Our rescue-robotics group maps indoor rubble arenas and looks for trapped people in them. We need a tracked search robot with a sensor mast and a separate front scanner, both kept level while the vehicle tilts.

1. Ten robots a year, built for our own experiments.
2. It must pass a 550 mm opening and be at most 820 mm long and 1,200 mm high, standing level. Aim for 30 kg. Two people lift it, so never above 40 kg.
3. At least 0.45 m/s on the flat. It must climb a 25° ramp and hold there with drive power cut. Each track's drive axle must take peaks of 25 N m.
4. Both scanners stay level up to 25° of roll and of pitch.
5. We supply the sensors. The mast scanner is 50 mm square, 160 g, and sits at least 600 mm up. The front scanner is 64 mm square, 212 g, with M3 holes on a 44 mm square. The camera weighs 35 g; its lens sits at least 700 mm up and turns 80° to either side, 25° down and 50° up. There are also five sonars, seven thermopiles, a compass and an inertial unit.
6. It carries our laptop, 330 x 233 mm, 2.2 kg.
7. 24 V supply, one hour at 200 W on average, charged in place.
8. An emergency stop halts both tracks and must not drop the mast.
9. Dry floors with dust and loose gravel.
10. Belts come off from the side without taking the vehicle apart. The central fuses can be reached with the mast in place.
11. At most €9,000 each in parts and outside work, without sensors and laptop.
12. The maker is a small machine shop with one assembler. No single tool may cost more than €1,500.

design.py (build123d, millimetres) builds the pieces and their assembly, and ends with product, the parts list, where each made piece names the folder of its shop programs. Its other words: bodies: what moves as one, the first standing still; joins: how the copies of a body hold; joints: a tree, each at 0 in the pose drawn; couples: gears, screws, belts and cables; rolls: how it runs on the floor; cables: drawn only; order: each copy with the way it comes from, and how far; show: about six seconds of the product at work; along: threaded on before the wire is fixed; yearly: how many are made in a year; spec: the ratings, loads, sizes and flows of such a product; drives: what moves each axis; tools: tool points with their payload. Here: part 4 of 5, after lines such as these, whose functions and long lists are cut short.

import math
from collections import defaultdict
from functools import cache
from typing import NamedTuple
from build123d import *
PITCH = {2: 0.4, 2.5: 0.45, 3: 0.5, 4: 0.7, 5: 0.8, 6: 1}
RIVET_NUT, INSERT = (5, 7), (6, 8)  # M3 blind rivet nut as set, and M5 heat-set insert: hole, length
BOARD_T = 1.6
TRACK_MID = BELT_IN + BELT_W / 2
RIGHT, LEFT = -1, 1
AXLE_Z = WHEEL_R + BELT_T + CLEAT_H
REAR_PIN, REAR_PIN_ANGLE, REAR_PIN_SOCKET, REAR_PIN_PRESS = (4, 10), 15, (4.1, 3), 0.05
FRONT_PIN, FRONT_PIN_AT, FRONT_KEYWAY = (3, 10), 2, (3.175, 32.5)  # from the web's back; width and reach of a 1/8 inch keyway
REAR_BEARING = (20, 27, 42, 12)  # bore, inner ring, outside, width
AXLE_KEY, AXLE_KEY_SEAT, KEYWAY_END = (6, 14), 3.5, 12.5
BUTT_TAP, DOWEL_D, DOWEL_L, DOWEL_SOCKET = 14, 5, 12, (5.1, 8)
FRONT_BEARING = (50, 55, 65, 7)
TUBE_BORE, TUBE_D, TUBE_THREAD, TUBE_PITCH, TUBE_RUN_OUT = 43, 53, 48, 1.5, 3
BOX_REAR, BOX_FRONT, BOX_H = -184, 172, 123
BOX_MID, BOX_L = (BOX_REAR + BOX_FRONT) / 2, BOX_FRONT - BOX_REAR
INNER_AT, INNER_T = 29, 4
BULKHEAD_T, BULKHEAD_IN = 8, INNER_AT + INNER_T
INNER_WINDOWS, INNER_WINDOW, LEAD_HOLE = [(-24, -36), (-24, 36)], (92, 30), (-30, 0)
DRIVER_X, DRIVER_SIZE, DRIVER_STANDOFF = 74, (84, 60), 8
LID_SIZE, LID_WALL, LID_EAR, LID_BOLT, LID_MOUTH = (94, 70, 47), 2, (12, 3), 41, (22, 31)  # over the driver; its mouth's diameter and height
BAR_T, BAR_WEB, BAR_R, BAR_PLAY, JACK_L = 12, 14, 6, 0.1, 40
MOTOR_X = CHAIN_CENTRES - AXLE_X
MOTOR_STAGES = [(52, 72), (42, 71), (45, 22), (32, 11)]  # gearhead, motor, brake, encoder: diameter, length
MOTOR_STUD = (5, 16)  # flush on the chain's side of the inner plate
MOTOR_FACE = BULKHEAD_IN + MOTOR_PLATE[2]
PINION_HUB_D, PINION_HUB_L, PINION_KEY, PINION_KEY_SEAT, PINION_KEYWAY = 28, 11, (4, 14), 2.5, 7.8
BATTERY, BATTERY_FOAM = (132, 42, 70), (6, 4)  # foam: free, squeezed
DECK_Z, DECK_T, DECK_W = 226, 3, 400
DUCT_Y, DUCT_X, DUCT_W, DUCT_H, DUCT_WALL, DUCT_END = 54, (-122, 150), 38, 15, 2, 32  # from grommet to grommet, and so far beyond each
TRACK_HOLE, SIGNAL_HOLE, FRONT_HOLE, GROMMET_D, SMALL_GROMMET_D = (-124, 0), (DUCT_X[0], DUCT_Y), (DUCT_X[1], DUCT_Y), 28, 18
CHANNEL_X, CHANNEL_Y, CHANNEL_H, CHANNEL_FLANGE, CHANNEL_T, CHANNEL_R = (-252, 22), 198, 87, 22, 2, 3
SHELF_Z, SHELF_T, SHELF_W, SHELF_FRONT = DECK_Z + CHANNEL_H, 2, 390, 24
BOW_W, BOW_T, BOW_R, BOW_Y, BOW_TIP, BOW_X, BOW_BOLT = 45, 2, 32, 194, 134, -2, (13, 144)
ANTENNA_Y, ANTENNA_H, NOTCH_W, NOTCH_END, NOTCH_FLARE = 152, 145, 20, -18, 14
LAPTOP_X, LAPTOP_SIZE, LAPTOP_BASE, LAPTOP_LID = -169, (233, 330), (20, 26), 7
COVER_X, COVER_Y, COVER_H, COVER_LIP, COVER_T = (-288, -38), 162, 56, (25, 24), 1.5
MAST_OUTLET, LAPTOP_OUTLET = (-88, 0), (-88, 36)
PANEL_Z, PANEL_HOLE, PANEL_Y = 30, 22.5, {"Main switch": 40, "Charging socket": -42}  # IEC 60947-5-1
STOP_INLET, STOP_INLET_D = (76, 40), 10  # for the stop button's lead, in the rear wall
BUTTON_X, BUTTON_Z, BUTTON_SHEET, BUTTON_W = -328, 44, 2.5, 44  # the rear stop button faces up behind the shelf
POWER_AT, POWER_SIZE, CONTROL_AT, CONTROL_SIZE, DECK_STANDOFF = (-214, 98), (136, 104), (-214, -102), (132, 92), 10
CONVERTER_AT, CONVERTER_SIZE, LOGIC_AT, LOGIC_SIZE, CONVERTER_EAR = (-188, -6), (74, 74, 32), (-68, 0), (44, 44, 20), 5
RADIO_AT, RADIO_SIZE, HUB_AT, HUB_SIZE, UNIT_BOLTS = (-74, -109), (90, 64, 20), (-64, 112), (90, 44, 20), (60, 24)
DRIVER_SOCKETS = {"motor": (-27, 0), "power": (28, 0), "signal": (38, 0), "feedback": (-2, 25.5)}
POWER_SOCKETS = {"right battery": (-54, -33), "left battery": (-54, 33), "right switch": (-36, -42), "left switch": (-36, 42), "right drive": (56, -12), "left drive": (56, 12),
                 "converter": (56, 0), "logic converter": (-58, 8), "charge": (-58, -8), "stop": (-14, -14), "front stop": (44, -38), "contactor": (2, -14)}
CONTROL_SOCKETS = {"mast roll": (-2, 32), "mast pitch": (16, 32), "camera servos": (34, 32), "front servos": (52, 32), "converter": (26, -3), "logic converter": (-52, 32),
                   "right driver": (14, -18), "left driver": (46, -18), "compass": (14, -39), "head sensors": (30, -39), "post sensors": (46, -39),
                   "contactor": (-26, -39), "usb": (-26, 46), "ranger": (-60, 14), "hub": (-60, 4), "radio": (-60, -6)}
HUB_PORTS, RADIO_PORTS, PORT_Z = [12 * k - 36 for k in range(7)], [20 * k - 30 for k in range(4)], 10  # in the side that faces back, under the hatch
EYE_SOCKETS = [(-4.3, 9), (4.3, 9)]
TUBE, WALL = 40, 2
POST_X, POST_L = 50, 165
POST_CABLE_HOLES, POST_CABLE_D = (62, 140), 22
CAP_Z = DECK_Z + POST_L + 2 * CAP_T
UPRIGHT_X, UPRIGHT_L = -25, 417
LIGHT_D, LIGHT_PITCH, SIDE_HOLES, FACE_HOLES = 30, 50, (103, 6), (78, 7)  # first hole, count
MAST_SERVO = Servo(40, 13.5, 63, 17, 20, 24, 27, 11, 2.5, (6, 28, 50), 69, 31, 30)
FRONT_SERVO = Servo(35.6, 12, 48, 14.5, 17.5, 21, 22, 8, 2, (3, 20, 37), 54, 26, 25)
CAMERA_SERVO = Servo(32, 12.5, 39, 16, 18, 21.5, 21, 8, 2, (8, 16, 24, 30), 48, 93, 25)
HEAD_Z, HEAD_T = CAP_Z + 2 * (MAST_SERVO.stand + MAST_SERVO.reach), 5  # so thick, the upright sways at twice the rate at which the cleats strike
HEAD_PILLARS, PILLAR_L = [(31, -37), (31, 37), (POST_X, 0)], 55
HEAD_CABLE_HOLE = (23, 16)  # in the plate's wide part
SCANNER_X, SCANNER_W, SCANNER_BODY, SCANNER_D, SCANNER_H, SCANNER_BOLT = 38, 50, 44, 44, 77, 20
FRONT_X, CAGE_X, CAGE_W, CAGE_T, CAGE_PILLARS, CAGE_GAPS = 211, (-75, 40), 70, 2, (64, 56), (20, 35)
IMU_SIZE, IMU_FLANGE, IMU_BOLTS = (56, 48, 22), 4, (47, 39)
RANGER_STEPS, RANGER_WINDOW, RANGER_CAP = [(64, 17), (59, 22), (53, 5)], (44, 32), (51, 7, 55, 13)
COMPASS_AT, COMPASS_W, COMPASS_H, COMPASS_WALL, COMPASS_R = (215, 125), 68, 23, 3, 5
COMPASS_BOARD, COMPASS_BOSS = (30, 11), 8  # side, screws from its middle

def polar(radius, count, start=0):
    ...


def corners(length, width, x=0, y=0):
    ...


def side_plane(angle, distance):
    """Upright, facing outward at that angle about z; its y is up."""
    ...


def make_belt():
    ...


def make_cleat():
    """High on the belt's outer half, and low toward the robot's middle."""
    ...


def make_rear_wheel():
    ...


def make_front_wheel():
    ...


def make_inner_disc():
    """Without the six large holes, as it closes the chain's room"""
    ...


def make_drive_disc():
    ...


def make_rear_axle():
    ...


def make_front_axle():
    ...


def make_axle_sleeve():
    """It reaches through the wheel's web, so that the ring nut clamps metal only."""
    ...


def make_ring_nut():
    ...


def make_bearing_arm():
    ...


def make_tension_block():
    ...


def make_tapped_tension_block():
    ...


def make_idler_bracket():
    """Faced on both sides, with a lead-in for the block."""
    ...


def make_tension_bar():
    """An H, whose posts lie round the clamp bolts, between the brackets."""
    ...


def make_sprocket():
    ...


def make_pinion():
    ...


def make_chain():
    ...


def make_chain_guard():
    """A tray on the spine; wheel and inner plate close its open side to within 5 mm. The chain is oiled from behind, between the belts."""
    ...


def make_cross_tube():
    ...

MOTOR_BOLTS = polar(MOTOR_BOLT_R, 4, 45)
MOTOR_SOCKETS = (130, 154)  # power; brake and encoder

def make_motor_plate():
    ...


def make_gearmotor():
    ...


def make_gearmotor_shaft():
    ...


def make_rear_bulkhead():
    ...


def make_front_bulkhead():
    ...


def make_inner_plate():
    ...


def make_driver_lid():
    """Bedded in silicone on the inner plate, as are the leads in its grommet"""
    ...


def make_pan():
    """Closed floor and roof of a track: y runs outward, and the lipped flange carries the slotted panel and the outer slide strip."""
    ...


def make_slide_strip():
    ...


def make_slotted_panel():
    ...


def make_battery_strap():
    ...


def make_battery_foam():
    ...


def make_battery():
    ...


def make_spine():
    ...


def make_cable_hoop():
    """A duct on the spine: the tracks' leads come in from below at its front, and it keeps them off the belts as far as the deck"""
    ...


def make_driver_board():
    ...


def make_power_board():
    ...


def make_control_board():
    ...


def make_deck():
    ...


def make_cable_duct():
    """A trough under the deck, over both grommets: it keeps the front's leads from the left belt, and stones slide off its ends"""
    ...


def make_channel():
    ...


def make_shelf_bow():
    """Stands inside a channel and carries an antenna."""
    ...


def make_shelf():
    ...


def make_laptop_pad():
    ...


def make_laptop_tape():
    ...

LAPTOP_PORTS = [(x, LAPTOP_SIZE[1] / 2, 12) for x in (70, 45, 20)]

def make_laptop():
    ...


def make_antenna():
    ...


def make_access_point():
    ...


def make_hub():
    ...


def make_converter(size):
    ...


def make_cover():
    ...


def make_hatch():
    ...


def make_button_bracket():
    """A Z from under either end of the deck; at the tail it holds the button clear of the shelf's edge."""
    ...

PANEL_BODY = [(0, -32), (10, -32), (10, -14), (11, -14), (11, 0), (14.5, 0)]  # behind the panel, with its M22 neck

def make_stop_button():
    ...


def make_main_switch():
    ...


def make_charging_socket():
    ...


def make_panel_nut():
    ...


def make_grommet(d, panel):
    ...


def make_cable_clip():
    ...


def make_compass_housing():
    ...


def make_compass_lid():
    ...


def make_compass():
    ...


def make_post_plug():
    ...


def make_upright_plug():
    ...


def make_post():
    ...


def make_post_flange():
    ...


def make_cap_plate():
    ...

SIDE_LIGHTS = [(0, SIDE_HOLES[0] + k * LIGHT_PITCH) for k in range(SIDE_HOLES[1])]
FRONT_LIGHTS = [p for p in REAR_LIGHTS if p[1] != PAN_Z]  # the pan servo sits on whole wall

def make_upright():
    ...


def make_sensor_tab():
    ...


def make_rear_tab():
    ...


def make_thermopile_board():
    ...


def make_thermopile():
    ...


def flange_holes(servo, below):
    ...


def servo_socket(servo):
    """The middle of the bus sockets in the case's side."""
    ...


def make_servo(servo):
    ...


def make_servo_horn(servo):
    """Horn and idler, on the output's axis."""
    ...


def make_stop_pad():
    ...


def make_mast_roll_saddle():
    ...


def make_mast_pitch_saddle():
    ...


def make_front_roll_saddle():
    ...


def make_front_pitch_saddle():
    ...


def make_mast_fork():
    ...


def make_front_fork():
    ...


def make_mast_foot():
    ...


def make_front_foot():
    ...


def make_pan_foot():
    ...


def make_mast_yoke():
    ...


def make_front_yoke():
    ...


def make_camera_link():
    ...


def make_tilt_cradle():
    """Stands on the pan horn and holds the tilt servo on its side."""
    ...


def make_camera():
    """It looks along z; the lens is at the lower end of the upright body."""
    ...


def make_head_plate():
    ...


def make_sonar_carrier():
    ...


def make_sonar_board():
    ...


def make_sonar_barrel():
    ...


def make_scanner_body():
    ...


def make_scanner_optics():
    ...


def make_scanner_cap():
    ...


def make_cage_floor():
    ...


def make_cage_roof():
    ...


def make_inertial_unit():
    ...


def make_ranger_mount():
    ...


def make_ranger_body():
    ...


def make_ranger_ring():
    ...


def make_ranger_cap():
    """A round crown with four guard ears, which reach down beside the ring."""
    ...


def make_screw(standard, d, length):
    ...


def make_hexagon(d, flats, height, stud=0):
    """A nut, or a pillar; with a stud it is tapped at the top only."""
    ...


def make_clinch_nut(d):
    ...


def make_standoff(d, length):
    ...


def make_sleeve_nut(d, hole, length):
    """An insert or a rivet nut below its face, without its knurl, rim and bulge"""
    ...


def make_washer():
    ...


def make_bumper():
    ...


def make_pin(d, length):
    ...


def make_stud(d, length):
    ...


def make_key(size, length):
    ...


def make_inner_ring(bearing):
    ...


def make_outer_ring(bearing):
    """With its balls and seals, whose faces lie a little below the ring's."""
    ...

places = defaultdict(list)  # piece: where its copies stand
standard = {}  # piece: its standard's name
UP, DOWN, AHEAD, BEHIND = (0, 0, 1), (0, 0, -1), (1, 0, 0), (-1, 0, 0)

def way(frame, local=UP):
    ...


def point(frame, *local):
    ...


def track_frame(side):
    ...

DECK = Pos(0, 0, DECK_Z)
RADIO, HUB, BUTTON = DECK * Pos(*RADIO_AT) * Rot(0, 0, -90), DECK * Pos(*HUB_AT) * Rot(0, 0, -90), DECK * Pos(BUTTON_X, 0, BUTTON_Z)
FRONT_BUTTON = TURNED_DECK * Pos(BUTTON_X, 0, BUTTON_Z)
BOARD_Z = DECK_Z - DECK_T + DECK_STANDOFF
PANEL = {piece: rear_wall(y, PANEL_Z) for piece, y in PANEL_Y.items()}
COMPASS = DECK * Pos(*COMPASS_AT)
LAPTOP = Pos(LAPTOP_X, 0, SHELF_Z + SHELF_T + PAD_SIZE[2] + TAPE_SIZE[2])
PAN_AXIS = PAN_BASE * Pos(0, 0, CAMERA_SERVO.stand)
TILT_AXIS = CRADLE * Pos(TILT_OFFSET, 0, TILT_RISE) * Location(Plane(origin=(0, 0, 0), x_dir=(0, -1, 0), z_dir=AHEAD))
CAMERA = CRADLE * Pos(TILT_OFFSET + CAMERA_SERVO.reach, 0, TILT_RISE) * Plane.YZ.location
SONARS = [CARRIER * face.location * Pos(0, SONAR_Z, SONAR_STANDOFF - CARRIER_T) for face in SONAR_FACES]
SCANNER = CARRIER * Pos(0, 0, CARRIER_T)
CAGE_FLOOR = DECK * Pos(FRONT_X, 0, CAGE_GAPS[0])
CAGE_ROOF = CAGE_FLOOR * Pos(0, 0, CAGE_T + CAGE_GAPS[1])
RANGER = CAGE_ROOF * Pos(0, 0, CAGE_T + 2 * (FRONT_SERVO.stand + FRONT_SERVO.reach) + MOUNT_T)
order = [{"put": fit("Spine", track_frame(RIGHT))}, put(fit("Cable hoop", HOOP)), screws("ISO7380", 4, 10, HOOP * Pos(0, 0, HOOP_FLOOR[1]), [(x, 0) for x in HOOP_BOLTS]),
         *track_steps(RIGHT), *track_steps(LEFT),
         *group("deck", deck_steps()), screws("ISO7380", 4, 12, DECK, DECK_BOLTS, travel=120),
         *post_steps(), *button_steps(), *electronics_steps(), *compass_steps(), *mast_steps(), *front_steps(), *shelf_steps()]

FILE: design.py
# ---------------------------------------------------------------- cables
# Rails
#   24 V right and 24 V left, 25 A each: a pack 7S2P 25.2 V with its own 25 A fuse, and a pole of the main switch. The packs meet only through diodes,
#   so either is changed at any charge; both are charged through a 7.5 A fuse and a diode each. Each pack's protection board reads its own thermistor
#   24 V drive, right and left: each behind its own 35 A contactor on the power board. A resistor first charges the rail from its own pack, and is
#   switched out as the contactor closes
#   24 V shared, 20 A: from both packs through ideal diodes, ahead of the contactors
#   12 V servos, 20 A: converter, from the shared rail through a 15 A fuse; all six servos at stall take 18 A
#   12 V logic, 5 A: logic converter, from the shared rail through a 5 A fuse; controller, front scanner, hub and access point take 3 A, the last three through 1.5 A fuses
#   5 V, 2 A: regulator on the control board; feeds its logic, the encoders, sonars, thermopiles and the compass
#   5 V USB, 2 A: hub; feeds the upper scanner, the camera and the inertial unit. The laptop runs on its own battery.
#   The ground is tied to the deck at one place: a plated hole of the power board, on its clinch standoff
# Loads and inputs
#   two stop buttons, normally closed: a pair each to the power board. They and the controller's watchdog lie in series with both coils and the precharge, so either takes
#   the power from both tracks; their safe line also gates the bridges' enable and the brakes' release, should a contact weld. The same line cuts off the
#   servos' commands: they stand still under power, so that the mast does not fall. The controller lays the mast on its pads before the main switch is opened
#   pack voltages: a divider from each to an analogue input; the controller warns at 23 V, and at 21.7 V stops both tracks and lays the mast down.
#   A third divider, from both drive rails, tells a contactor that sticks or fails to close. Six cores join the two boards
#   track motors, 8 A, held to 12 A by shunt and chopper: a 15 A fuse each, and the full bridge on the driver board in each track; flat twin 1.5 mm2, XT30 plugs
#   brakes, 24 V 0.4 A: switch and diode on the driver board; feedback cable. They are open only while the drive rail is up and the release line is high
#   motor encoders and motor current: feedback cable to the driver board, signal cable to the control board
#   servos, with their drivers and angle sensors inside: four outlets of 12 V and biased RS-485, each with a 5 A fuse and 4 x 0.5 mm2. At stall mast roll and mast pitch
#   take 5.2 A each, camera pan and tilt 3 A together, front roll and pitch 4.6 A together
#   five sonars and five thermopiles on the head, two thermopiles on the post, compass: three I2C lines from the control board
#   scanners, camera, inertial unit and control board: USB to the hub, and on to the laptop; access point: Ethernet to the laptop, coax to the antennas
# Each cable ends in the keyed plug of its socket. The plugs are not drawn; under lid and cover each lead runs straight for its plug's length
cables = []
POWER_D, DRIVE_D = 3.6, 3  # the thickness of flat twin cable of 2.5 and 1.5 mm2
SIGNAL_D, BUS_D, USB_D, SENSOR_D = 4.5, 4.5, 3, 2.5
BEND = 3  # diameters
XT60_L, XT30_L, XH_L, USB_L = 28, 18, 10, 35  # mated plugs
LEFTWARD, RIGHTWARD = (0, 1, 0), (0, -1, 0)


def socket_at(frame, *local, out=UP, body="frame"):
    """A socket, and the way that its cable leaves it."""
    return body, point(frame, *local), way(frame, out)


def via(x, y, z, heading=None, body="frame"):
    return body, [x, y, z], heading


def cable(d, start, *more):
    """From plug to plug; a point without a heading takes that of its neighbours."""
    *middle, (body, end, out) = more
    stops = [start, *middle, (body, end, [-v for v in out])]
    through = []
    for k, (body, at, heading) in enumerate(stops):
        heading = Vector(heading) if heading else (Vector(at) - Vector(stops[k - 1][1])).normalized() + (Vector(stops[k + 1][1]) - Vector(at)).normalized()
        through.append([body, [round(v, 2) for v in at], [round(v, 3) for v in heading.normalized()]])
    cables.append({"d": d, "finish": "black rubber", "through": through})


def laid(d, start, *corners):
    """From a socket toward the last corner: straight runs, with a bend at each of the others."""
    points, stops = [Vector(start[1]), *map(Vector, corners)], [start]
    for before, here, after in zip(points, points[1:], points[2:]):
        come, go = (here - before).normalized(), (after - here).normalized()
        reach = BEND * d * math.tan(math.radians(come.get_angle(go)) / 2)
        stops += [via(*(here - come * reach), tuple(come)), via(*(here + go * reach), tuple(go))]
    return stops


def run(d, start, corners, end):
    cable(d, *laid(d, start, *corners, end[1]), end)


def clear_of(socket, plug, d, more=0):
    """The first corner beyond a plug."""
    return Vector(socket[1]) + Vector(socket[2]) * (plug + BEND * d + more)


def bay(x, y, z):
    return Vector(x, y, DECK_Z + z)


def over(place, z):
    """Above a socket or a lane, so high over the deck."""
    return bay(*place[1][:2], z)


def lane(centre, z, angle, heading, radius=7, body="frame"):
    """One of several places side by side in a grommet."""
    return via(centre[0] + polar(radius, 1, angle)[0][0], centre[1] + polar(radius, 1, angle)[0][1], z, heading, body)


power = {name: socket_at(Pos(*POWER_AT, BOARD_Z), *at, BOARD_T) for name, at in POWER_SOCKETS.items()}
control = {name: socket_at(Pos(*CONTROL_AT, BOARD_Z), *at, BOARD_T) for name, at in CONTROL_SOCKETS.items()}
control["usb"] = socket_at(Pos(*CONTROL_AT, BOARD_Z), *CONTROL_SOCKETS["usb"], BOARD_T + 4, out=LEFTWARD)
hub = [socket_at(HUB, x, 2 - HUB_SIZE[1] / 2, PORT_Z, out=RIGHTWARD) for x in HUB_PORTS]
radio = [socket_at(RADIO, x, 2 - RADIO_SIZE[1] / 2, PORT_Z, out=RIGHTWARD) for x in RADIO_PORTS]
TOP_RUN = DECK_Z + COVER_H - COVER_T - 5  # the highest leads under the cover: an XT60 plug and its bend fit below


def track_cables(side, hand):
    track = track_frame(side)
    own = lambda *local: Vector(point(track, *local))
    at = lambda x, out, up: Vector(x, side * out, AXLE_Z + up)
    driver = {name: socket_at(track * Pos(DRIVER_X, 0, INNER_AT + DRIVER_STANDOFF), *p, BOARD_T) for name, p in DRIVER_SOCKETS.items()}
    motor = [socket_at(track * Pos(MOTOR_X, 0, MOTOR_FACE), MOTOR_STAGES[1][0] / 2 + 6, 0, z, out=AHEAD) for z in MOTOR_SOCKETS]
    pack = via(*at(BOX_MID + BATTERY[0] / 2, TRACK_MID - 28, (BOX_H - BATTERY[1]) / 2), AHEAD)
    mouth, clip = BULKHEAD_IN + LID_MOUTH[1], BULKHEAD_IN + LID_SIZE[2] + 6

    def to_deck(k, y, out):
        """Through the inner plate's grommet, up beside the spine, and along the hoop; the three leads lie one inside another."""
        x, hole, rise = LEAD_HOLE[0] + 7 * k, TRACK_HOLE[0] + 7 * k, 98 + 8 * k
        return [own(x, y, out), own(x, y, 13.5), at(x, 13.5, 60), at(x, 6, rise), at(hole, 6, rise)], via(hole, side * 6, DECK_Z)

    run(DRIVE_D, driver["motor"], [clear_of(driver["motor"], XT30_L, DRIVE_D), own(10, 0, mouth + 1.6), at(-20, 110, -8), clear_of(motor[0], XT30_L, DRIVE_D)], motor[0])
    run(SIGNAL_D, driver["feedback"], [clear_of(driver["feedback"], XH_L, SIGNAL_D), own(50, 5.5, mouth - 2), own(14, 5.5, mouth - 2), own(-10, 8, 110), at(-50, 170, -8),
                                       clear_of(motor[1], XH_L, SIGNAL_D)], motor[1])
    plug = clear_of(pack, XT60_L, POWER_D)
    route, hole = to_deck(-1, 0, clip)
    socket, level = power[f"{hand} battery"], TOP_RUN - DECK_Z
    run(POWER_D, pack, [plug, at(plug.X, clip, 0), *route, over(hole, level), bay(-200, 60 + 66 * (side > 0), level), over(socket, level)], socket)
    route, hole = to_deck(0, 0, mouth + 5.5)
    socket = power[f"{hand} drive"]
    run(DRIVE_D, driver["power"], [clear_of(driver["power"], XT30_L, DRIVE_D, 3.9), *route, over(hole, 42), over(socket, 42)], socket)
    route, hole = to_deck(1, -5.5, mouth - 2)
    socket, level = control[f"{hand} driver"], 35 if side == LEFT else 40
    run(SIGNAL_D, driver["signal"], [clear_of(driver["signal"], XH_L, SIGNAL_D), own(96, -14, mouth - 2), own(60, -5.5, mouth - 2), *route, over(hole, level), over(socket, level)], socket)


track_cables(RIGHT, "right")
track_cables(LEFT, "left")

# Under the cover
switch = [socket_at(PANEL["Main switch"], 0, y, PANEL_BODY[0][1], out=DOWN) for y in (-4, 4)]
converter, logic = ([socket_at(DECK * Pos(*at), -size[0] / 2, y, PORT_Z, out=BEHIND) for y in leads]
                    for at, size, leads in ((CONVERTER_AT, CONVERTER_SIZE, (24, 8)), (LOGIC_AT, LOGIC_SIZE, (14, -14))))
LEVEL = TOP_RUN - DECK_Z
run(POWER_D, switch[0], [bay(-232, 36, PANEL_Z), bay(-220, 56, LEVEL), over(power["right switch"], LEVEL)], power["right switch"])
run(POWER_D, switch[1], [bay(-242, 44, PANEL_Z), bay(-236, 76, LEVEL - 4), bay(-236, 110, LEVEL - 4), over(power["left switch"], LEVEL - 1)], power["left switch"])
run(DRIVE_D, socket_at(PANEL["Charging socket"], 0, 0, PANEL_BODY[0][1], out=DOWN),
    [bay(-245, -42, PANEL_Z), bay(-247, 0, 46), bay(-262, 54, 46), over(power["charge"], 44)], power["charge"])
run(USB_D, socket_at(BUTTON, 0, 0, PANEL_BODY[0][1], out=DOWN),
    [bay(BUTTON_X, 0, -4), bay(BUTTON_X, STOP_INLET[0], -4), bay(BUTTON_X, *STOP_INLET), bay(-250, *STOP_INLET), over(power["stop"], STOP_INLET[1])], power["stop"])
for d, lead, socket, z in ((DRIVE_D, converter[0], power["converter"], 38), (POWER_D, converter[1], control["converter"], LEVEL),
                           (DRIVE_D, logic[0], power["logic converter"], 38), (DRIVE_D, logic[1], control["logic converter"], 42)):
    corner = clear_of(lead, 2, d)
    run(d, lead, [corner, bay(corner.X, corner.Y, z), over(socket, z)], socket)
run(USB_D, power["contactor"], [over(power["contactor"], 44), over(control["contactor"], 44)], control["contactor"])
for start, port, z in ((control["radio"], radio[3], 31), (control["hub"], hub[0], 46)):
    corner = clear_of(port, USB_L, USB_D)
    run(USB_D, start, [over(start, z), bay(corner.X, corner.Y, z), corner], port)
first, last = (clear_of(end, USB_L, USB_D) for end in (control["usb"], hub[1]))
run(USB_D, control["usb"], [first, bay(first.X, first.Y, 42), bay(last.X, last.Y, 42), last], hub[1])

# To the laptop and the antennas
OUTLET_Z, UNDER_SHELF = DECK_Z + COVER_H, COVER_H + 16


def rising(port, d, level):
    """The corners from a port of hub or access point up to that level."""
    corner = clear_of(port, USB_L, d)
    return [corner, bay(corner.X, corner.Y, level)]


for k, (socket, route) in enumerate(((hub[4], [*rising(hub[4], USB_D, 38), bay(-84, 41, 38)]), (radio[2], [*rising(radio[2], USB_D, 34), bay(-110, -60, 34), bay(-110, 20, 34), bay(-91, 33, 34)]))):
    (x, y, _), port = route[-1], LAPTOP_PORTS[k]
    cable(USB_D, *laid(USB_D, socket, *route, bay(x, y, UNDER_SHELF), bay(x, 155 - 5 * k, UNDER_SHELF), bay(-260, 155 - 5 * k, UNDER_SHELF)),
          via(-262, 155 - 5 * k, DECK_Z + UNDER_SHELF, BEHIND), via(-290 - 5 * k, 180, SHELF_Z + 2, UP), via(-264, 196 + 4 * k, SHELF_Z + 24, AHEAD),
          via(LAPTOP_X + port[0] - 26, 200 - 4 * k, SHELF_Z + 36 + 3 * k, AHEAD), socket_at(LAPTOP, port[0], port[1] - 2, port[2], out=LEFTWARD))
for side, socket, route in ((RIGHT, radio[0], []), (LEFT, radio[1], [bay(-70, -30, 26), bay(-70, 9, 26)])):
    hole = lane(MAST_OUTLET, OUTLET_Z, side * 80, UP, 9)
    run(SENSOR_D, socket, [*rising(socket, SENSOR_D, 26), *route, over(hole, 26), over(hole, UNDER_SHELF - 4), bay(-40, side * 110, UNDER_SHELF - 4), bay(BOW_X, side * ANTENNA_Y, 54)],
        socket_at(DECK, BOW_X, side * ANTENNA_Y, CHANNEL_H - 8, out=DOWN))


def servo_sockets(servo, axis, body):
    """Two on either side of the case: those at its +y, then those at its -y."""
    return [socket_at(axis, x, side * (servo.width / 2 - 3), servo_socket(servo), out=(0, side, 0), body=body) for side in (1, -1) for x in (-4, 4)]


def eye_sockets(k, body):
    return [socket_at(places["Thermopile board"][k], *p, BOARD_T, body=body) for p in EYE_SOCKETS]


# Up the mast: inside the post, in a loop behind the two joints, and through the head plate
ROLL, HEAD = "mast roll", "mast pitch"
mast_roll, mast_pitch = (servo_sockets(MAST_SERVO, axis, body) for axis, body in zip(places["Mast servo"], ("frame", ROLL)))
camera_pan, camera_tilt = servo_sockets(CAMERA_SERVO, PAN_AXIS, HEAD), servo_sockets(CAMERA_SERVO, TILT_AXIS, "camera pan")
POST_IN, POST_OUT = (DECK_Z + z for z in POST_CABLE_HOLES)
POST_BACK = POST_X - TUBE / 2


def to_outlet(socket, angle, radius, level, route=None):
    """The corners from a socket under the cover, through the cover's grommet."""
    hole = lane(MAST_OUTLET, OUTLET_Z, angle, UP, radius)
    return [*(route or [over(socket, level)]), over(hole, level), over(hole, UNDER_SHELF)]


def to_post(d, socket, route, y, row):
    """On into the post, up inside it and out again, in its inner or outer row."""
    low, high = POST_IN + 3 * row, POST_OUT - 3 * row
    return [*laid(d, socket, *route, (-30, y, low), (POST_X - 3 * row, y, low), (POST_X - 3 * row, y, high), (POST_BACK, y, high)), via(POST_BACK - 2, y, high, BEHIND)]


def bus(name, angle, radius, level, y):
    return to_post(BUS_D, control[name], to_outlet(control[name], angle, radius, level), y, -1)


def hub_lead(port, x, angle, y):
    return to_post(USB_D, port, to_outlet(port, angle, 7, 32, [*rising(port, USB_D, 32), bay(x, port[1][1] - 8, 32), bay(x, 24, 32)]), y, 1)


def head_hole(angle):
    """Inside the pitch fork's prong, and up through the plate."""
    x, y = HEAD_CABLE_HOLE
    return [lane((x - 16, y), HEAD_Z - 28, angle, None, 4.5, HEAD), *[lane(HEAD_CABLE_HOLE, HEAD_Z + z, angle, UP, 4.5, HEAD) for z in (0, HEAD_T)]]


def past_roll(y):
    return [via(4, y, CAP_Z - 4, UP), via(-8 + y, y + 40, CAP_Z + 48)]


def past_joints(y, angle):
    return [*past_roll(y), via(2, y + 16, CAP_Z + 98, body=ROLL), via(y - 14, y + 48, HEAD_Z - 56, body=ROLL), *head_hole(angle)]


cable(BUS_D, *bus("mast roll", 135, 7, 40, 5), via(6, 22, CAP_Z - 12), via(20, 50, CAP_Z + 10), mast_roll[0])
cable(BUS_D, *bus("mast pitch", 180, 7, 42, -5), *past_roll(-10), via(-4, 8, CAP_Z + 92, body=ROLL), mast_pitch[1])
cable(BUS_D, *bus("camera servos", 0, 0, 36, 0), *past_joints(7, 45), via(8, 22, HEAD_Z + 54, UP, HEAD), via(8, 44, HEAD_Z + 150, UP, HEAD), camera_pan[2])
cable(BUS_D, camera_pan[3], via(14, 46, HEAD_Z + 208, UP, HEAD), via(18, 34, HEAD_Z + 270, body="camera pan"), camera_tilt[2])
cable(USB_D, *hub_lead(hub[5], -72, 0, 0), *past_joints(2, 135), via(2, 36, HEAD_Z + 44, body=HEAD), via(10, 42, HEAD_Z + 66, (1, -0.2, 0.6), HEAD),
      socket_at(SCANNER, -16, SCANNER_W / 2, 10, out=LEFTWARD, body=HEAD))
UPRIGHT_FRONT, CABLE_WINDOWS = UPRIGHT_X + TUBE / 2, [HEAD_Z + HEAD_T + z for _, z in (FRONT_LIGHTS[0], SIDE_LIGHTS[3])]
cable(USB_D, *hub_lead(hub[6], -77, 35, 4), *past_joints(-2, 225), via(6, 4, CABLE_WINDOWS[0] - 20, UP, HEAD), via(UPRIGHT_FRONT - 4, 0, CABLE_WINDOWS[0], BEHIND, HEAD),
      via(UPRIGHT_X - 4, 0, CABLE_WINDOWS[0] + 24, UP, HEAD), via(UPRIGHT_X - 4, 0, CABLE_WINDOWS[1] - 24, UP, HEAD), via(UPRIGHT_X, TUBE / 2, CABLE_WINDOWS[1] - 4, LEFTWARD, HEAD),
      via(2, 40, CABLE_WINDOWS[1] - 14, AHEAD, HEAD), via(50, 10, CABLE_WINDOWS[1] - 5, (1, -0.4, 0), "camera pan"), via(110, 0, CABLE_WINDOWS[1] - 26, body="camera tilt"),
      socket_at(CAMERA, 0, 20, 0, out=DOWN, body="camera tilt"))

# Sonars and thermopiles, chained from board to board
sonar = [[socket_at(at, x, 7, -3, out=DOWN, body=HEAD) for x in (-3, 3)] for at in SONARS]
post_right, post_left = (eye_sockets(k, "frame") for k in range(2))
low_right, low_left, top_right, top_left, rear_eye = (eye_sockets(k, HEAD) for k in range(2, 7))
SONAR_LEVEL = sonar[0][0][1][2]
cable(SENSOR_D, *to_post(SENSOR_D, control["head sensors"], to_outlet(control["head sensors"], 225, 7, 28), -4, 1), *past_joints(-6, 315),
      via(6, -16, HEAD_Z + 46, body=HEAD), via(8, -36, SONAR_LEVEL - 10, body=HEAD),
      via(24, -46, SONAR_LEVEL, AHEAD, HEAD), sonar[0][0])
for before, after in zip(sonar, sonar[1:]):
    middle = (Vector(before[1][1]) + Vector(after[0][1])) / 2 + (Vector(before[1][2]) + Vector(after[0][2])) * 7
    cable(SENSOR_D, before[1], via(*middle, body=HEAD), after[0])
cable(SENSOR_D, sonar[4][1], via(20, 44, SONAR_LEVEL + 2, BEHIND, HEAD), via(-6, 42, SONAR_LEVEL + 6, BEHIND, HEAD), low_left[1])
cable(SENSOR_D, low_left[0], via(-46, 40, SONAR_LEVEL + 2, body=HEAD), via(-68, 30, HEAD_Z + 50, body=HEAD), via(-80, 16, HEAD_Z + 40, body=HEAD), rear_eye[0])
cable(SENSOR_D, rear_eye[1], via(-80, -16, HEAD_Z + 40, body=HEAD), via(-68, -30, HEAD_Z + 50, body=HEAD), via(-46, -40, SONAR_LEVEL + 2, body=HEAD), low_right[1])
TOP_Z = HEAD_Z + HEAD_T + UPRIGHT_L
cable(SENSOR_D, low_right[0], via(UPRIGHT_X + 4, -TUBE / 2, HEAD_Z + HEAD_T + SIDE_HOLES[0] - 4, body=HEAD), via(UPRIGHT_X + 4, -8, HEAD_Z + 130, UP, HEAD),
      via(UPRIGHT_X + 4, -8, TOP_Z, UP, HEAD), top_right[0])
cable(SENSOR_D, top_right[1], *[via(UPRIGHT_X - 4, side * 24, TOP_Z + 3, LEFTWARD, HEAD) for side in (RIGHT, LEFT)], top_left[0])
cable(SENSOR_D, *laid(SENSOR_D, control["post sensors"], *to_outlet(control["post sensors"], 320, 7, 27), (10, 30, POST_IN + 2)),
      via(10, 30, POST_IN + 2), via(32, 40, POST_IN + 2, AHEAD), post_left[1])
cable(SENSOR_D, post_left[0], via(44, 34, POST_IN - 8), via(14, 14, POST_IN - 16), via(14, -14, POST_IN - 16), via(32, -38, POST_IN - 2), post_right[0])

# To the front: side by side through the duct under the deck, and up beside the cage
front_roll, front_pitch = (servo_sockets(FRONT_SERVO, axis, body) for axis, body in zip(places["Front servo"], ("frame", "front roll")))
DUCT_RUN, DUCT_OUT = -DECK_T - (DUCT_H - DUCT_WALL) / 2, 5


def through_duct(socket, y, level, route=None):
    """The corners from a socket under the cover to the front grommet."""
    down, up = (via(x, DUCT_Y + y, DECK_Z) for x in DUCT_X)
    return [*(route or [over(socket, level)]), over(down, level), over(down, DUCT_RUN), over(up, DUCT_RUN)]


def to_front(d, socket, y, level, route=None):
    out = bay(DUCT_X[1], DUCT_Y + y, DUCT_OUT)
    return [*laid(d, socket, *through_duct(socket, y, level, route), out), via(*out, UP)]


def hub_to_front(port, y, more):
    corner = clear_of(port, USB_L, USB_D, more)
    return to_front(USB_D, port, y, PORT_Z, [corner, bay(corner.X, DUCT_Y + y, PORT_Z)])


ROOF_Z = point(CAGE_ROOF, 0, 0, CAGE_T)[2]
cable(BUS_D, *to_front(BUS_D, control["front servos"], -8, 48), via(166, 46, ROOF_Z - 4), via(192, 40, ROOF_Z + 16), front_roll[0])
cable(BUS_D, front_roll[1], via(208, 44, ROOF_Z + 36), via(176, 38, ROOF_Z + 62), via(170, 12, ROOF_Z + 88, body="front roll"), front_pitch[1])
for k, lead in enumerate((to_front(USB_D, control["ranger"], -4, 38), hub_to_front(hub[2], 0, 16))):
    cable(USB_D, *lead, via(150, 50 + 4 * k, ROOF_Z), via(152, 60 + 4 * k, ROOF_Z + 40),
          via(168, 18 + 4 * k, ROOF_Z + 78, body="front roll"), via(158, 52 + 4 * k, ROOF_Z + 122, body="front roll"), via(154, 10 * k + 9, ROOF_Z + 164, body="front pitch"),
          socket_at(RANGER, -RANGER_STEPS[0][0] / 2, 10 * k - 5, 9, out=BEHIND, body="front pitch"))
cable(USB_D, *hub_to_front(hub[3], 4, 12), via(141, 48, ROOF_Z - 30), via(148, 12, ROOF_Z - 26), socket_at(CAGE_FLOOR, -IMU_SIZE[0] / 2 - 6, 0, CAGE_T + IMU_SIZE[2] / 2, out=BEHIND))
run(SENSOR_D, control["compass"], [*through_duct(control["compass"], 8, 43), bay(DUCT_X[1], DUCT_Y + 8, COMPASS_H / 2), bay(COMPASS_AT[0], 70, COMPASS_H / 2),
                                   *[point(COMPASS, *p) for p in ((0, -23, COMPASS_H / 2), (-24, -21, 15), (-24, 0, 15))]],
    socket_at(COMPASS, 3 - COMPASS_BOARD[0] / 2, 0, COMPASS_WALL + COMPASS_BOSS + 4, out=BEHIND))

# The front stop button's lead runs below the others in the duct, and ahead over the deck
front_stop = socket_at(FRONT_BUTTON, 0, 0, PANEL_BODY[0][1], out=DOWN)
stop_down, stop_up = (via(x, DUCT_Y - 6, DECK_Z) for x in (DUCT_X[0] - 5, DUCT_X[1] + 5))
run(SENSOR_D, power["front stop"], [over(power["front stop"], 27), over(stop_down, 27), over(stop_down, DUCT_RUN - 4), over(stop_up, DUCT_RUN - 4), over(stop_up, DUCT_OUT),
                                    bay(front_stop[1][0], DUCT_Y - 6, DUCT_OUT), over(front_stop, -4)], front_stop)

if __name__ == "__main__":
    assembly = Compound(children=[
        places["Spine"][0] * make_spine(),  # Spine-1
        places["Cable hoop"][0] * make_cable_hoop(),  # Cable hoop-1
        *[place * make_inner_plate() for place in places["Inner plate"]],  # Inner plate
        *[place * make_grommet(GROMMET_D, INNER_T) for place in places["Plate grommet"]],  # Plate grommet
        *[place * make_motor_plate() for place in places["Motor plate"]],  # Motor plate
        *[place * make_gearmotor() for place in places["Gearmotor"]],  # Gearmotor
        *[place * make_gearmotor_shaft() for place in places["Gearmotor shaft"]],  # Gearmotor shaft
        *[place * make_key(*PINION_KEY) for place in places["Key 4x14"]],  # Key 4x14
        *[place * make_pinion() for place in places["Pinion"]],  # Pinion
        *[place * make_driver_board() for place in places["Driver board"]],  # Driver board
        *[place * make_driver_lid() for place in places["Driver lid"]],  # Driver lid
        *[place * make_grommet(LID_MOUTH[0], LID_WALL) for place in places["Lid grommet"]],  # Lid grommet
        *[place * make_rear_axle() for place in places["Rear axle"]],  # Rear axle
        *[place * make_bearing_arm() for place in places["Bearing arm"]],  # Bearing arm
        *[place * make_outer_ring(REAR_BEARING) for place in places["Rear bearing outer ring"]],  # Rear bearing outer ring
        *[place * make_inner_ring(REAR_BEARING) for place in places["Rear bearing inner ring"]],  # Rear bearing inner ring
        *[place * make_key(*AXLE_KEY) for place in places["Key 6x14"]],  # Key 6x14
        *[place * make_rear_wheel() for place in places["Rear wheel"]],  # Rear wheel
        *[place * make_drive_disc() for place in places["Drive disc"]],  # Drive disc
        *[place * make_inner_disc() for place in places["Inner disc"]],  # Inner disc
        *[place * make_sprocket() for place in places["Sprocket"]],  # Sprocket
        *[place * make_rear_bulkhead() for place in places["Rear bulkhead"]],  # Rear bulkhead
        *[place * make_front_axle() for place in places["Front axle"]],  # Front axle
        *[place * make_tension_block() for place in places["Tension block"]],  # Tension block
        *[place * make_tapped_tension_block() for place in places["Tapped tension block"]],  # Tapped tension block
        *[place * make_tension_bar() for place in places["Tension bar"]],  # Tension bar
        *[place * make_outer_ring(FRONT_BEARING) for place in places["Front bearing outer ring"]],  # Front bearing outer ring
        *[place * make_inner_ring(FRONT_BEARING) for place in places["Front bearing inner ring"]],  # Front bearing inner ring
        *[place * make_idler_bracket() for place in places["Idler bracket"]],  # Idler bracket
        *[place * make_front_wheel() for place in places["Front wheel"]],  # Front wheel
        *[place * make_axle_sleeve() for place in places["Axle sleeve"]],  # Axle sleeve
        *[place * make_ring_nut() for place in places["Ring nut"]],  # Ring nut
        *[place * make_front_bulkhead() for place in places["Front bulkhead"]],  # Front bulkhead
        *[place * make_chain() for place in places["Chain"]],  # Chain
        *[place * make_pan() for place in places["Pan"]],  # Pan
        *[place * make_battery_strap() for place in places["Battery strap"]],  # Battery strap
        *[place * make_battery_foam() for place in places["Battery foam"]],  # Battery foam
        *[place * make_battery() for place in places["Battery"]],  # Battery
        *[place * make_slide_strip() for place in places["Slide strip"]],  # Slide strip
        *[place * make_belt() for place in places["Belt"]],  # Belt
        *[place * make_cleat() for place in places["Cleat"]],  # Cleat
        *[place * make_cross_tube() for place in places["Cross tube"]],  # Cross tube
        *[place * make_chain_guard() for place in places["Chain guard"]],  # Chain guard
        *[place * make_slotted_panel() for place in places["Slotted panel"]],  # Slotted panel
        places["Deck"][0] * make_deck(),  # Deck-1
        *[place * make_cable_clip() for place in places["Cable clip"]],  # Cable clip
        *[place * make_grommet(GROMMET_D, DECK_T) for place in places["Deck grommet"]],  # Deck grommet
        places["Cable duct"][0] * make_cable_duct(),  # Cable duct-1
        *[place * make_shelf_bow() for place in places["Shelf bow"]],  # Shelf bow
        *[place * make_antenna() for place in places["Antenna"]],  # Antenna
        *[place * make_channel() for place in places["Channel"]],  # Channel
        places["Access point"][0] * make_access_point(),  # Access point-1
        places["Hub"][0] * make_hub(),  # Hub-1
        places["Post"][0] * make_post(),  # Post-1
        places["Post flange"][0] * make_post_flange(),  # Post flange-1
        places["Post plug"][0] * make_post_plug(),  # Post plug-1
        *[place * make_grommet(POST_CABLE_D, WALL) for place in places["Post grommet"]],  # Post grommet
        *[place * make_sleeve_nut(3, *RIVET_NUT) for place in places["Rivet nut"]],  # Rivet nut
        *[place * make_sensor_tab() for place in places["Sensor tab"]],  # Sensor tab
        *[place * make_thermopile_board() for place in places["Thermopile board"]],  # Thermopile board
        *[place * make_thermopile() for place in places["Thermopile"]],  # Thermopile
        places["Power board"][0] * make_power_board(),  # Power board-1
        places["Control board"][0] * make_control_board(),  # Control board-1
        places["Cover"][0] * make_cover(),  # Cover-1
        places["Hatch"][0] * make_hatch(),  # Hatch-1
        places["Lead grommet"][0] * make_grommet(STOP_INLET_D, COVER_T),  # Lead grommet-1
        *[place * make_button_bracket() for place in places["Button bracket"]],  # Button bracket
        *[place * make_grommet(GROMMET_D, COVER_T) for place in places["Cover grommet"]],  # Cover grommet
        *[place * make_stop_button() for place in places["Stop button"]],  # Stop button
        *[place * make_panel_nut() for place in places["Panel nut"]],  # Panel nut
        places["Main switch"][0] * make_main_switch(),  # Main switch-1
        places["Charging socket"][0] * make_charging_socket(),  # Charging socket-1
        places["Converter"][0] * make_converter(CONVERTER_SIZE),  # Converter-1
        places["Logic converter"][0] * make_converter(LOGIC_SIZE),  # Logic converter-1
        places["Compass housing"][0] * make_compass_housing(),  # Compass housing-1
        places["Compass"][0] * make_compass(),  # Compass-1
        places["Compass lid"][0] * make_compass_lid(),  # Compass lid-1
        places["Shelf"][0] * make_shelf(),  # Shelf-1
        places["Laptop pad"][0] * make_laptop_pad(),  # Laptop pad-1
        places["Laptop"][0] * make_laptop(),  # Laptop-1
        *[place * make_laptop_tape() for place in places["Laptop tape"]],  # Laptop tape
        *[place * make_mast_foot() for place in places["Mast foot"]],  # Mast foot
        *[place * make_servo(MAST_SERVO) for place in places["Mast servo"]],  # Mast servo
        *[place * make_servo_horn(MAST_SERVO) for place in places["Mast servo horn"]],  # Mast servo horn
        *[place * make_mast_yoke() for place in places["Mast yoke"]],  # Mast yoke
        *[place * make_stop_pad() for place in places["Stop pad"]],  # Stop pad
        places["Mast roll saddle"][0] * make_mast_roll_saddle(),  # Mast roll saddle-1
        places["Mast pitch saddle"][0] * make_mast_pitch_saddle(),  # Mast pitch saddle-1
        places["Front roll saddle"][0] * make_front_roll_saddle(),  # Front roll saddle-1
        places["Front pitch saddle"][0] * make_front_pitch_saddle(),  # Front pitch saddle-1
        *[place * make_mast_fork() for place in places["Mast fork"]],  # Mast fork
        *[place * make_front_fork() for place in places["Front fork"]],  # Front fork
        places["Head plate"][0] * make_head_plate(),  # Head plate-1
        places["Head grommet"][0] * make_grommet(SMALL_GROMMET_D, HEAD_T),  # Head grommet-1
        places["Sonar carrier"][0] * make_sonar_carrier(),  # Sonar carrier-1
        *[place * make_sonar_board() for place in places["Sonar"]],  # Sonar
        *[place * make_sonar_barrel() for place in places["Sonar barrel"]],  # Sonar barrel
        places["Scanner"][0] * make_scanner_body(),  # Scanner-1
        places["Scanner optics"][0] * make_scanner_optics(),  # Scanner optics-1
        places["Scanner cap"][0] * make_scanner_cap(),  # Scanner cap-1
        *[place * make_hexagon(3, 5.5, PILLAR_L) for place in places["Head pillar"]],  # Head pillar
        places["Upright"][0] * make_upright(),  # Upright-1
        places["Upright plug"][0] * make_upright_plug(),  # Upright plug-1
        places["Pan foot"][0] * make_pan_foot(),  # Pan foot-1
        *[place * make_servo(CAMERA_SERVO) for place in places["Camera servo"]],  # Camera servo
        *[place * make_servo_horn(CAMERA_SERVO) for place in places["Camera servo horn"]],  # Camera servo horn
        places["Tilt cradle"][0] * make_tilt_cradle(),  # Tilt cradle-1
        places["Bumper"][0] * make_bumper(),  # Bumper-1
        places["Camera"][0] * make_camera(),  # Camera-1
        *[place * make_camera_link() for place in places["Camera link"]],  # Camera link
        places["Rear tab"][0] * make_rear_tab(),  # Rear tab-1
        places["Cap plate"][0] * make_cap_plate(),  # Cap plate-1
        *[place * make_front_foot() for place in places["Front foot"]],  # Front foot
        *[place * make_servo(FRONT_SERVO) for place in places["Front servo"]],  # Front servo
        *[place * make_servo_horn(FRONT_SERVO) for place in places["Front servo horn"]],  # Front servo horn
        *[place * make_front_yoke() for place in places["Front yoke"]],  # Front yoke
        places["Cage floor"][0] * make_cage_floor(),  # Cage floor-1
        places["Ranger"][0] * make_ranger_body(),  # Ranger-1
        places["Ranger ring"][0] * make_ranger_ring(),  # Ranger ring-1
        places["Ranger cap"][0] * make_ranger_cap(),  # Ranger cap-1
        places["Ranger mount"][0] * make_ranger_mount(),  # Ranger mount-1
        *[place * make_hexagon(3, 5.5, CAGE_GAPS[0], 4) for place in places["Short pillar"]],  # Short pillar
        places["Inertial unit"][0] * make_inertial_unit(),  # Inertial unit-1

        *[place * make_hexagon(3, 5.5, CAGE_GAPS[1], 6) for place in places["Long pillar"]],  # Long pillar
        places["Cage roof"][0] * make_cage_roof(),  # Cage roof-1
        *[place * make_screw("ISO7380", 2.5, 6) for place in places["Button screw M2.5x6"]],  # Button screw M2.5x6
        *[place * make_screw("ISO7380", 3, 5) for place in places["Button screw M3x5"]],  # Button screw M3x5
        *[place * make_screw("ISO7380", 3, 6) for place in places["Button screw M3x6"]],  # Button screw M3x6
        *[place * make_screw("ISO7380", 3, 8) for place in places["Button screw M3x8"]],  # Button screw M3x8
        *[place * make_screw("ISO7380", 4, 10) for place in places["Button screw M4x10"]],  # Button screw M4x10
        *[place * make_screw("ISO7380", 4, 12) for place in places["Button screw M4x12"]],  # Button screw M4x12
        *[place * make_screw("ISO7380", 4, 14) for place in places["Button screw M4x14"]],  # Button screw M4x14
        *[place * make_screw("ISO7380", 4, 6) for place in places["Button screw M4x6"]],  # Button screw M4x6
        *[place * make_screw("ISO7380", 4, 8) for place in places["Button screw M4x8"]],  # Button screw M4x8
        *[place * make_screw("ISO7380", 5, 12) for place in places["Button screw M5x12"]],  # Button screw M5x12
        *[place * make_screw("ISO4762", 2.5, 5) for place in places["Cap screw M2.5x5"]],  # Cap screw M2.5x5
        *[place * make_screw("ISO4762", 2.5, 6) for place in places["Cap screw M2.5x6"]],  # Cap screw M2.5x6
        *[place * make_screw("ISO4762", 2.5, 8) for place in places["Cap screw M2.5x8"]],  # Cap screw M2.5x8
        *[place * make_screw("ISO4762", 2.5, 10) for place in places["Cap screw M2.5x10"]],  # Cap screw M2.5x10
        *[place * make_screw("ISO4762", 2, 5) for place in places["Cap screw M2x5"]],  # Cap screw M2x5
        *[place * make_screw("ISO4762", 2, 6) for place in places["Cap screw M2x6"]],  # Cap screw M2x6
        *[place * make_screw("ISO4762", 2, 8) for place in places["Cap screw M2x8"]],  # Cap screw M2x8
        *[place * make_screw("ISO4762", 3, 6) for place in places["Cap screw M3x6"]],  # Cap screw M3x6
        *[place * make_screw("ISO4762", 3, 8) for place in places["Cap screw M3x8"]],  # Cap screw M3x8
        *[place * make_screw("ISO4762", 3, 10) for place in places["Cap screw M3x10"]],  # Cap screw M3x10
        *[place * make_screw("ISO4762", 4, 12) for place in places["Cap screw M4x12"]],  # Cap screw M4x12
        *[place * make_screw("ISO4762", 4, 6) for place in places["Cap screw M4x6"]],  # Cap screw M4x6
        *[place * make_screw("ISO4762", 5, 12) for place in places["Cap screw M5x12"]],  # Cap screw M5x12
        *[place * make_screw("ISO4762", 5, 20) for place in places["Cap screw M5x20"]],  # Cap screw M5x20
        *[place * make_screw("ISO4762", 6, 20) for place in places["Cap screw M6x20"]],  # Cap screw M6x20
        *[place * make_screw("ISO4762", 6, 40) for place in places["Cap screw M6x40"]],  # Cap screw M6x40
        *[place * make_screw("ISO4762", 6, 110) for place in places["Cap screw M6x110"]],  # Cap screw M6x110
        *[place * make_clinch_nut(2.5) for place in places["Clinch nut M2.5"]],  # Clinch nut M2.5
        *[place * make_clinch_nut(3) for place in places["Clinch nut M3"]],  # Clinch nut M3
        *[place * make_clinch_nut(4) for place in places["Clinch nut M4"]],  # Clinch nut M4
        *[place * make_screw("ISO10642", 3, 8) for place in places["Countersunk screw M3x8"]],  # Countersunk screw M3x8
        *[place * make_screw("ISO10642", 5, 12) for place in places["Countersunk screw M5x12"]],  # Countersunk screw M5x12
        *[place * make_screw("ISO10642", 6, 20) for place in places["Countersunk screw M6x20"]],  # Countersunk screw M6x20
        *[place * make_pin(DOWEL_D, DOWEL_L) for place in places["Dowel pin"]],  # Dowel pin
        *[place * make_pin(*FRONT_PIN) for place in places["Dowel pin 3x10"]],  # Dowel pin 3x10
        *[place * make_pin(*REAR_PIN) for place in places["Dowel pin 4x10"]],  # Dowel pin 4x10
        *[place * make_screw("ISO4017", 6, JACK_L) for place in places["Hex screw M6x40"]],  # Hex screw M6x40
        *[place * make_sleeve_nut(5, *INSERT) for place in places["Insert M5"]],  # Insert M5
        *[place * make_hexagon(5, 8, 4.7) for place in places["Nut M5"]],  # Nut M5
        *[place * make_hexagon(6, 10, 5.2) for place in places["Nut M6"]],  # Nut M6
        *[place * make_screw("ISO4026", 4, 6) for place in places["Set screw M4x6"]],  # Set screw M4x6
        *[place * make_standoff(2.5, 5) for place in places["Standoff M2.5x5"]],  # Standoff M2.5x5
        *[place * make_standoff(2.5, 6) for place in places["Standoff M2.5x6"]],  # Standoff M2.5x6
        *[place * make_standoff(3, 8) for place in places["Standoff M3x8"]],  # Standoff M3x8
        *[place * make_standoff(3, 10) for place in places["Standoff M3x10"]],  # Standoff M3x10
        *[place * make_stud(3, 8) for place in places["Stud M3x8"]],  # Stud M3x8
        *[place * make_stud(*MOTOR_STUD) for place in places["Stud M5x16"]],  # Stud M5x16
        *[place * make_screw("TAPPING", 2.9, 9.5) for place in places["Tapping screw 2.9x9.5"]],  # Tapping screw 2.9x9.5
        *[place * make_hexagon(6, 10, 3.2) for place in places["Thin nut M6"]],  # Thin nut M6
        *[place * make_washer() for place in places["Washer M5"]],  # Washer M5
    ])


def made(material, finish, *names):
    return {name: {"folder": name.lower().replace(" ", "_"), "material": material, "finish": finish} for name in names}


def female(d, frame, points, depth):
    """Tapped holes of a bought unit, from the frame's xy plane inward."""
    return [{"male": False, "d": d, "pitch": PITCH[d], "from": point(frame, x, y, 0), "to": point(frame, x, y, -depth)} for x, y in points]


def unit(name, material, **parts):
    """The parts of one bought unit, each with its finish, grams and threads."""
    return {piece.replace("_", " "): {"bought": name, "material": material, "finish": finish, "grams": grams, **({"threads": threads[0]} if threads else {})}
            for piece, (finish, grams, *threads) in parts.items()}


def servo_unit(kind, name, servo, grams):
    faces = lambda distance: [side_plane(angle, distance).location for angle in (0, 180)]
    case = [t for face in faces(servo.flange) for t in female(servo.screw, face, flange_holes(servo, servo.holes), 5)]
    horn = [t for face in faces(servo.horn) for t in female(servo.screw, face, polar(servo.ring, 8), servo.horn - servo.face - 0.1)]
    return unit(name, "plastic", **{f"{kind}_servo": (BLACK, grams[0], case), f"{kind}_servo_horn": ("#505052 paint", grams[1], horn)})


def pillar_unit(piece, length, stud):
    threads = female(3, Pos(0, 0, length), [(0, 0)], 8 if stud else length)
    threads += [{"male": True, "d": 3, "pitch": PITCH[3], "from": [0, 0, 0], "to": [0, 0, -stud]}] if stud else []
    return unit(f"hex standoff M3 x {length}, {'male-female' if stud else 'female-female'}", "steel", **{piece: ("blackened steel", round(0.17 * length, 1), threads)})


PLATE, SHEET_AL, TUBE_AL = "aluminium 6061-T6", "aluminium 5052-H32", "aluminium 6063-T6"
WHITE, GREY, BLACK, DARK, BELT_GREY = "white paint", "aluminium", "#2a2a2c plastic", "#464648 plastic", "#858587 rubber"
ring_thread = lambda male, z0, z1: {"male": male, "d": TUBE_THREAD, "pitch": TUBE_PITCH, "from": [0, 0, z0], "to": [0, 0, z1]}
panel_thread = lambda male, z: {"male": male, "d": 22, "pitch": 1.5, "from": [0, 0, 0], "to": [0, 0, z]}
unit_threads = female(4, Plane.YX.location, corners(*UNIT_BOLTS[::-1]), 8)
pieces = {
    **made(PLATE, GREY, "Drive disc", "Inner disc", "Front axle", "Axle sleeve", "Ring nut", "Bearing arm", "Tension block", "Tapped tension block", "Tension bar",
           "Idler bracket", "Cross tube", "Rear bulkhead", "Front bulkhead", "Inner plate", "Motor plate", "Spine", "Post plug", "Upright plug", "Post flange"),
    **made(PLATE, WHITE, "Deck", "Shelf", "Cap plate", "Head plate", "Cage floor", "Cage roof"),
    **made(PLATE, "#38383a paint", "Ranger mount", "Mast fork", "Front fork"),
    **made(TUBE_AL, GREY, "Post", "Upright"),
    **made(SHEET_AL, GREY, "Pan", "Battery strap", "Channel", "Sensor tab", "Rear tab", "Camera link"),
    **made(SHEET_AL, WHITE, "Sonar carrier"),
    **made(SHEET_AL, "#48484a paint", "Shelf bow"),
    **made(SHEET_AL, "#38363a paint", "Cover", "Hatch"),
    **made(SHEET_AL, "#e8c020 paint", "Button bracket"),
    **made(SHEET_AL, "#303032 paint", "Mast foot", "Front foot", "Pan foot", "Mast yoke", "Front yoke", "Tilt cradle"),
    **made("aluminium 7075-T6", GREY, "Sprocket"),
    **made("steel C45", "blackened steel", "Rear axle", "Pinion"),
    **made("acetal (POM)", "#a9aab0 plastic", "Rear wheel", "Front wheel"),
    **made("HDPE", "#a2a2a4 plastic", "Slotted panel", "Slide strip"),
    **made("rubber NR", BELT_GREY, "Cleat"),
    **made("rubber NR", "black rubber", "Stop pad"),
    **made("foam", "#38383a foam", "Laptop pad", "Battery foam"),
    **made("PA12", "#38383a plastic", "Compass housing", "Chain guard", "Cable hoop", "Cable duct", "Driver lid",
           "Mast roll saddle", "Mast pitch saddle", "Front roll saddle", "Front pitch saddle"),
    **made("PA12", "#909092 plastic", "Compass lid"),
    **made("FR4", "#14801e plastic", "Driver board", "Power board", "Control board", "Thermopile board"),
    **{piece: {"bought": norm} for piece, norm in standard.items()},
    "Rear bearing outer ring": {"bought": "BEARING 6004"},
    "Rear bearing inner ring": {"bought": "BEARING 6004"},
    **unit("ball bearing 6810-2RS, 50 x 65 x 7", "steel", Front_bearing_outer_ring=("steel", 32), Front_bearing_inner_ring=("steel", 20)),
    **unit("parallel key DIN 6885 A 6 x 6 x 14", "steel", Key_6x14=("steel", 3.6)),
    **unit("parallel key DIN 6885 A 4 x 4 x 14", "steel", Key_4x14=("steel", 1.7)),
    **unit("endless toothed belt of corded rubber, 227 wide, 63 teeth of 25 mm, with guide ribs", "rubber", Belt=(BELT_GREY, 2500)),
    **unit("roller chain 06B-1, 54 links with its connecting link", "steel", Chain=("blackened steel", 210)),
    **unit("DC gear motor 24 V 150 W, 4800 rpm, planetary 43:1, with spring-applied brake and encoder", "steel",
           Gearmotor=("#303032 paint", 1310, female(5, Plane.YX.location, MOTOR_BOLTS, 10)), Gearmotor_shaft=("steel", 42)),
    **unit("lithium-ion battery pack 7S2P 25.2 V 7 Ah, with 25 A fuse and a protection board that reads its thermistor", "plastic", Battery=("#24448c plastic", 740)),
    **unit("DC-DC converter 24 V to 12 V, 20 A, potted", "aluminium", Converter=(GREY, 280)),
    **unit("DC-DC converter 24 V to 12 V, 5 A, potted", "aluminium", Logic_converter=(GREY, 70)),
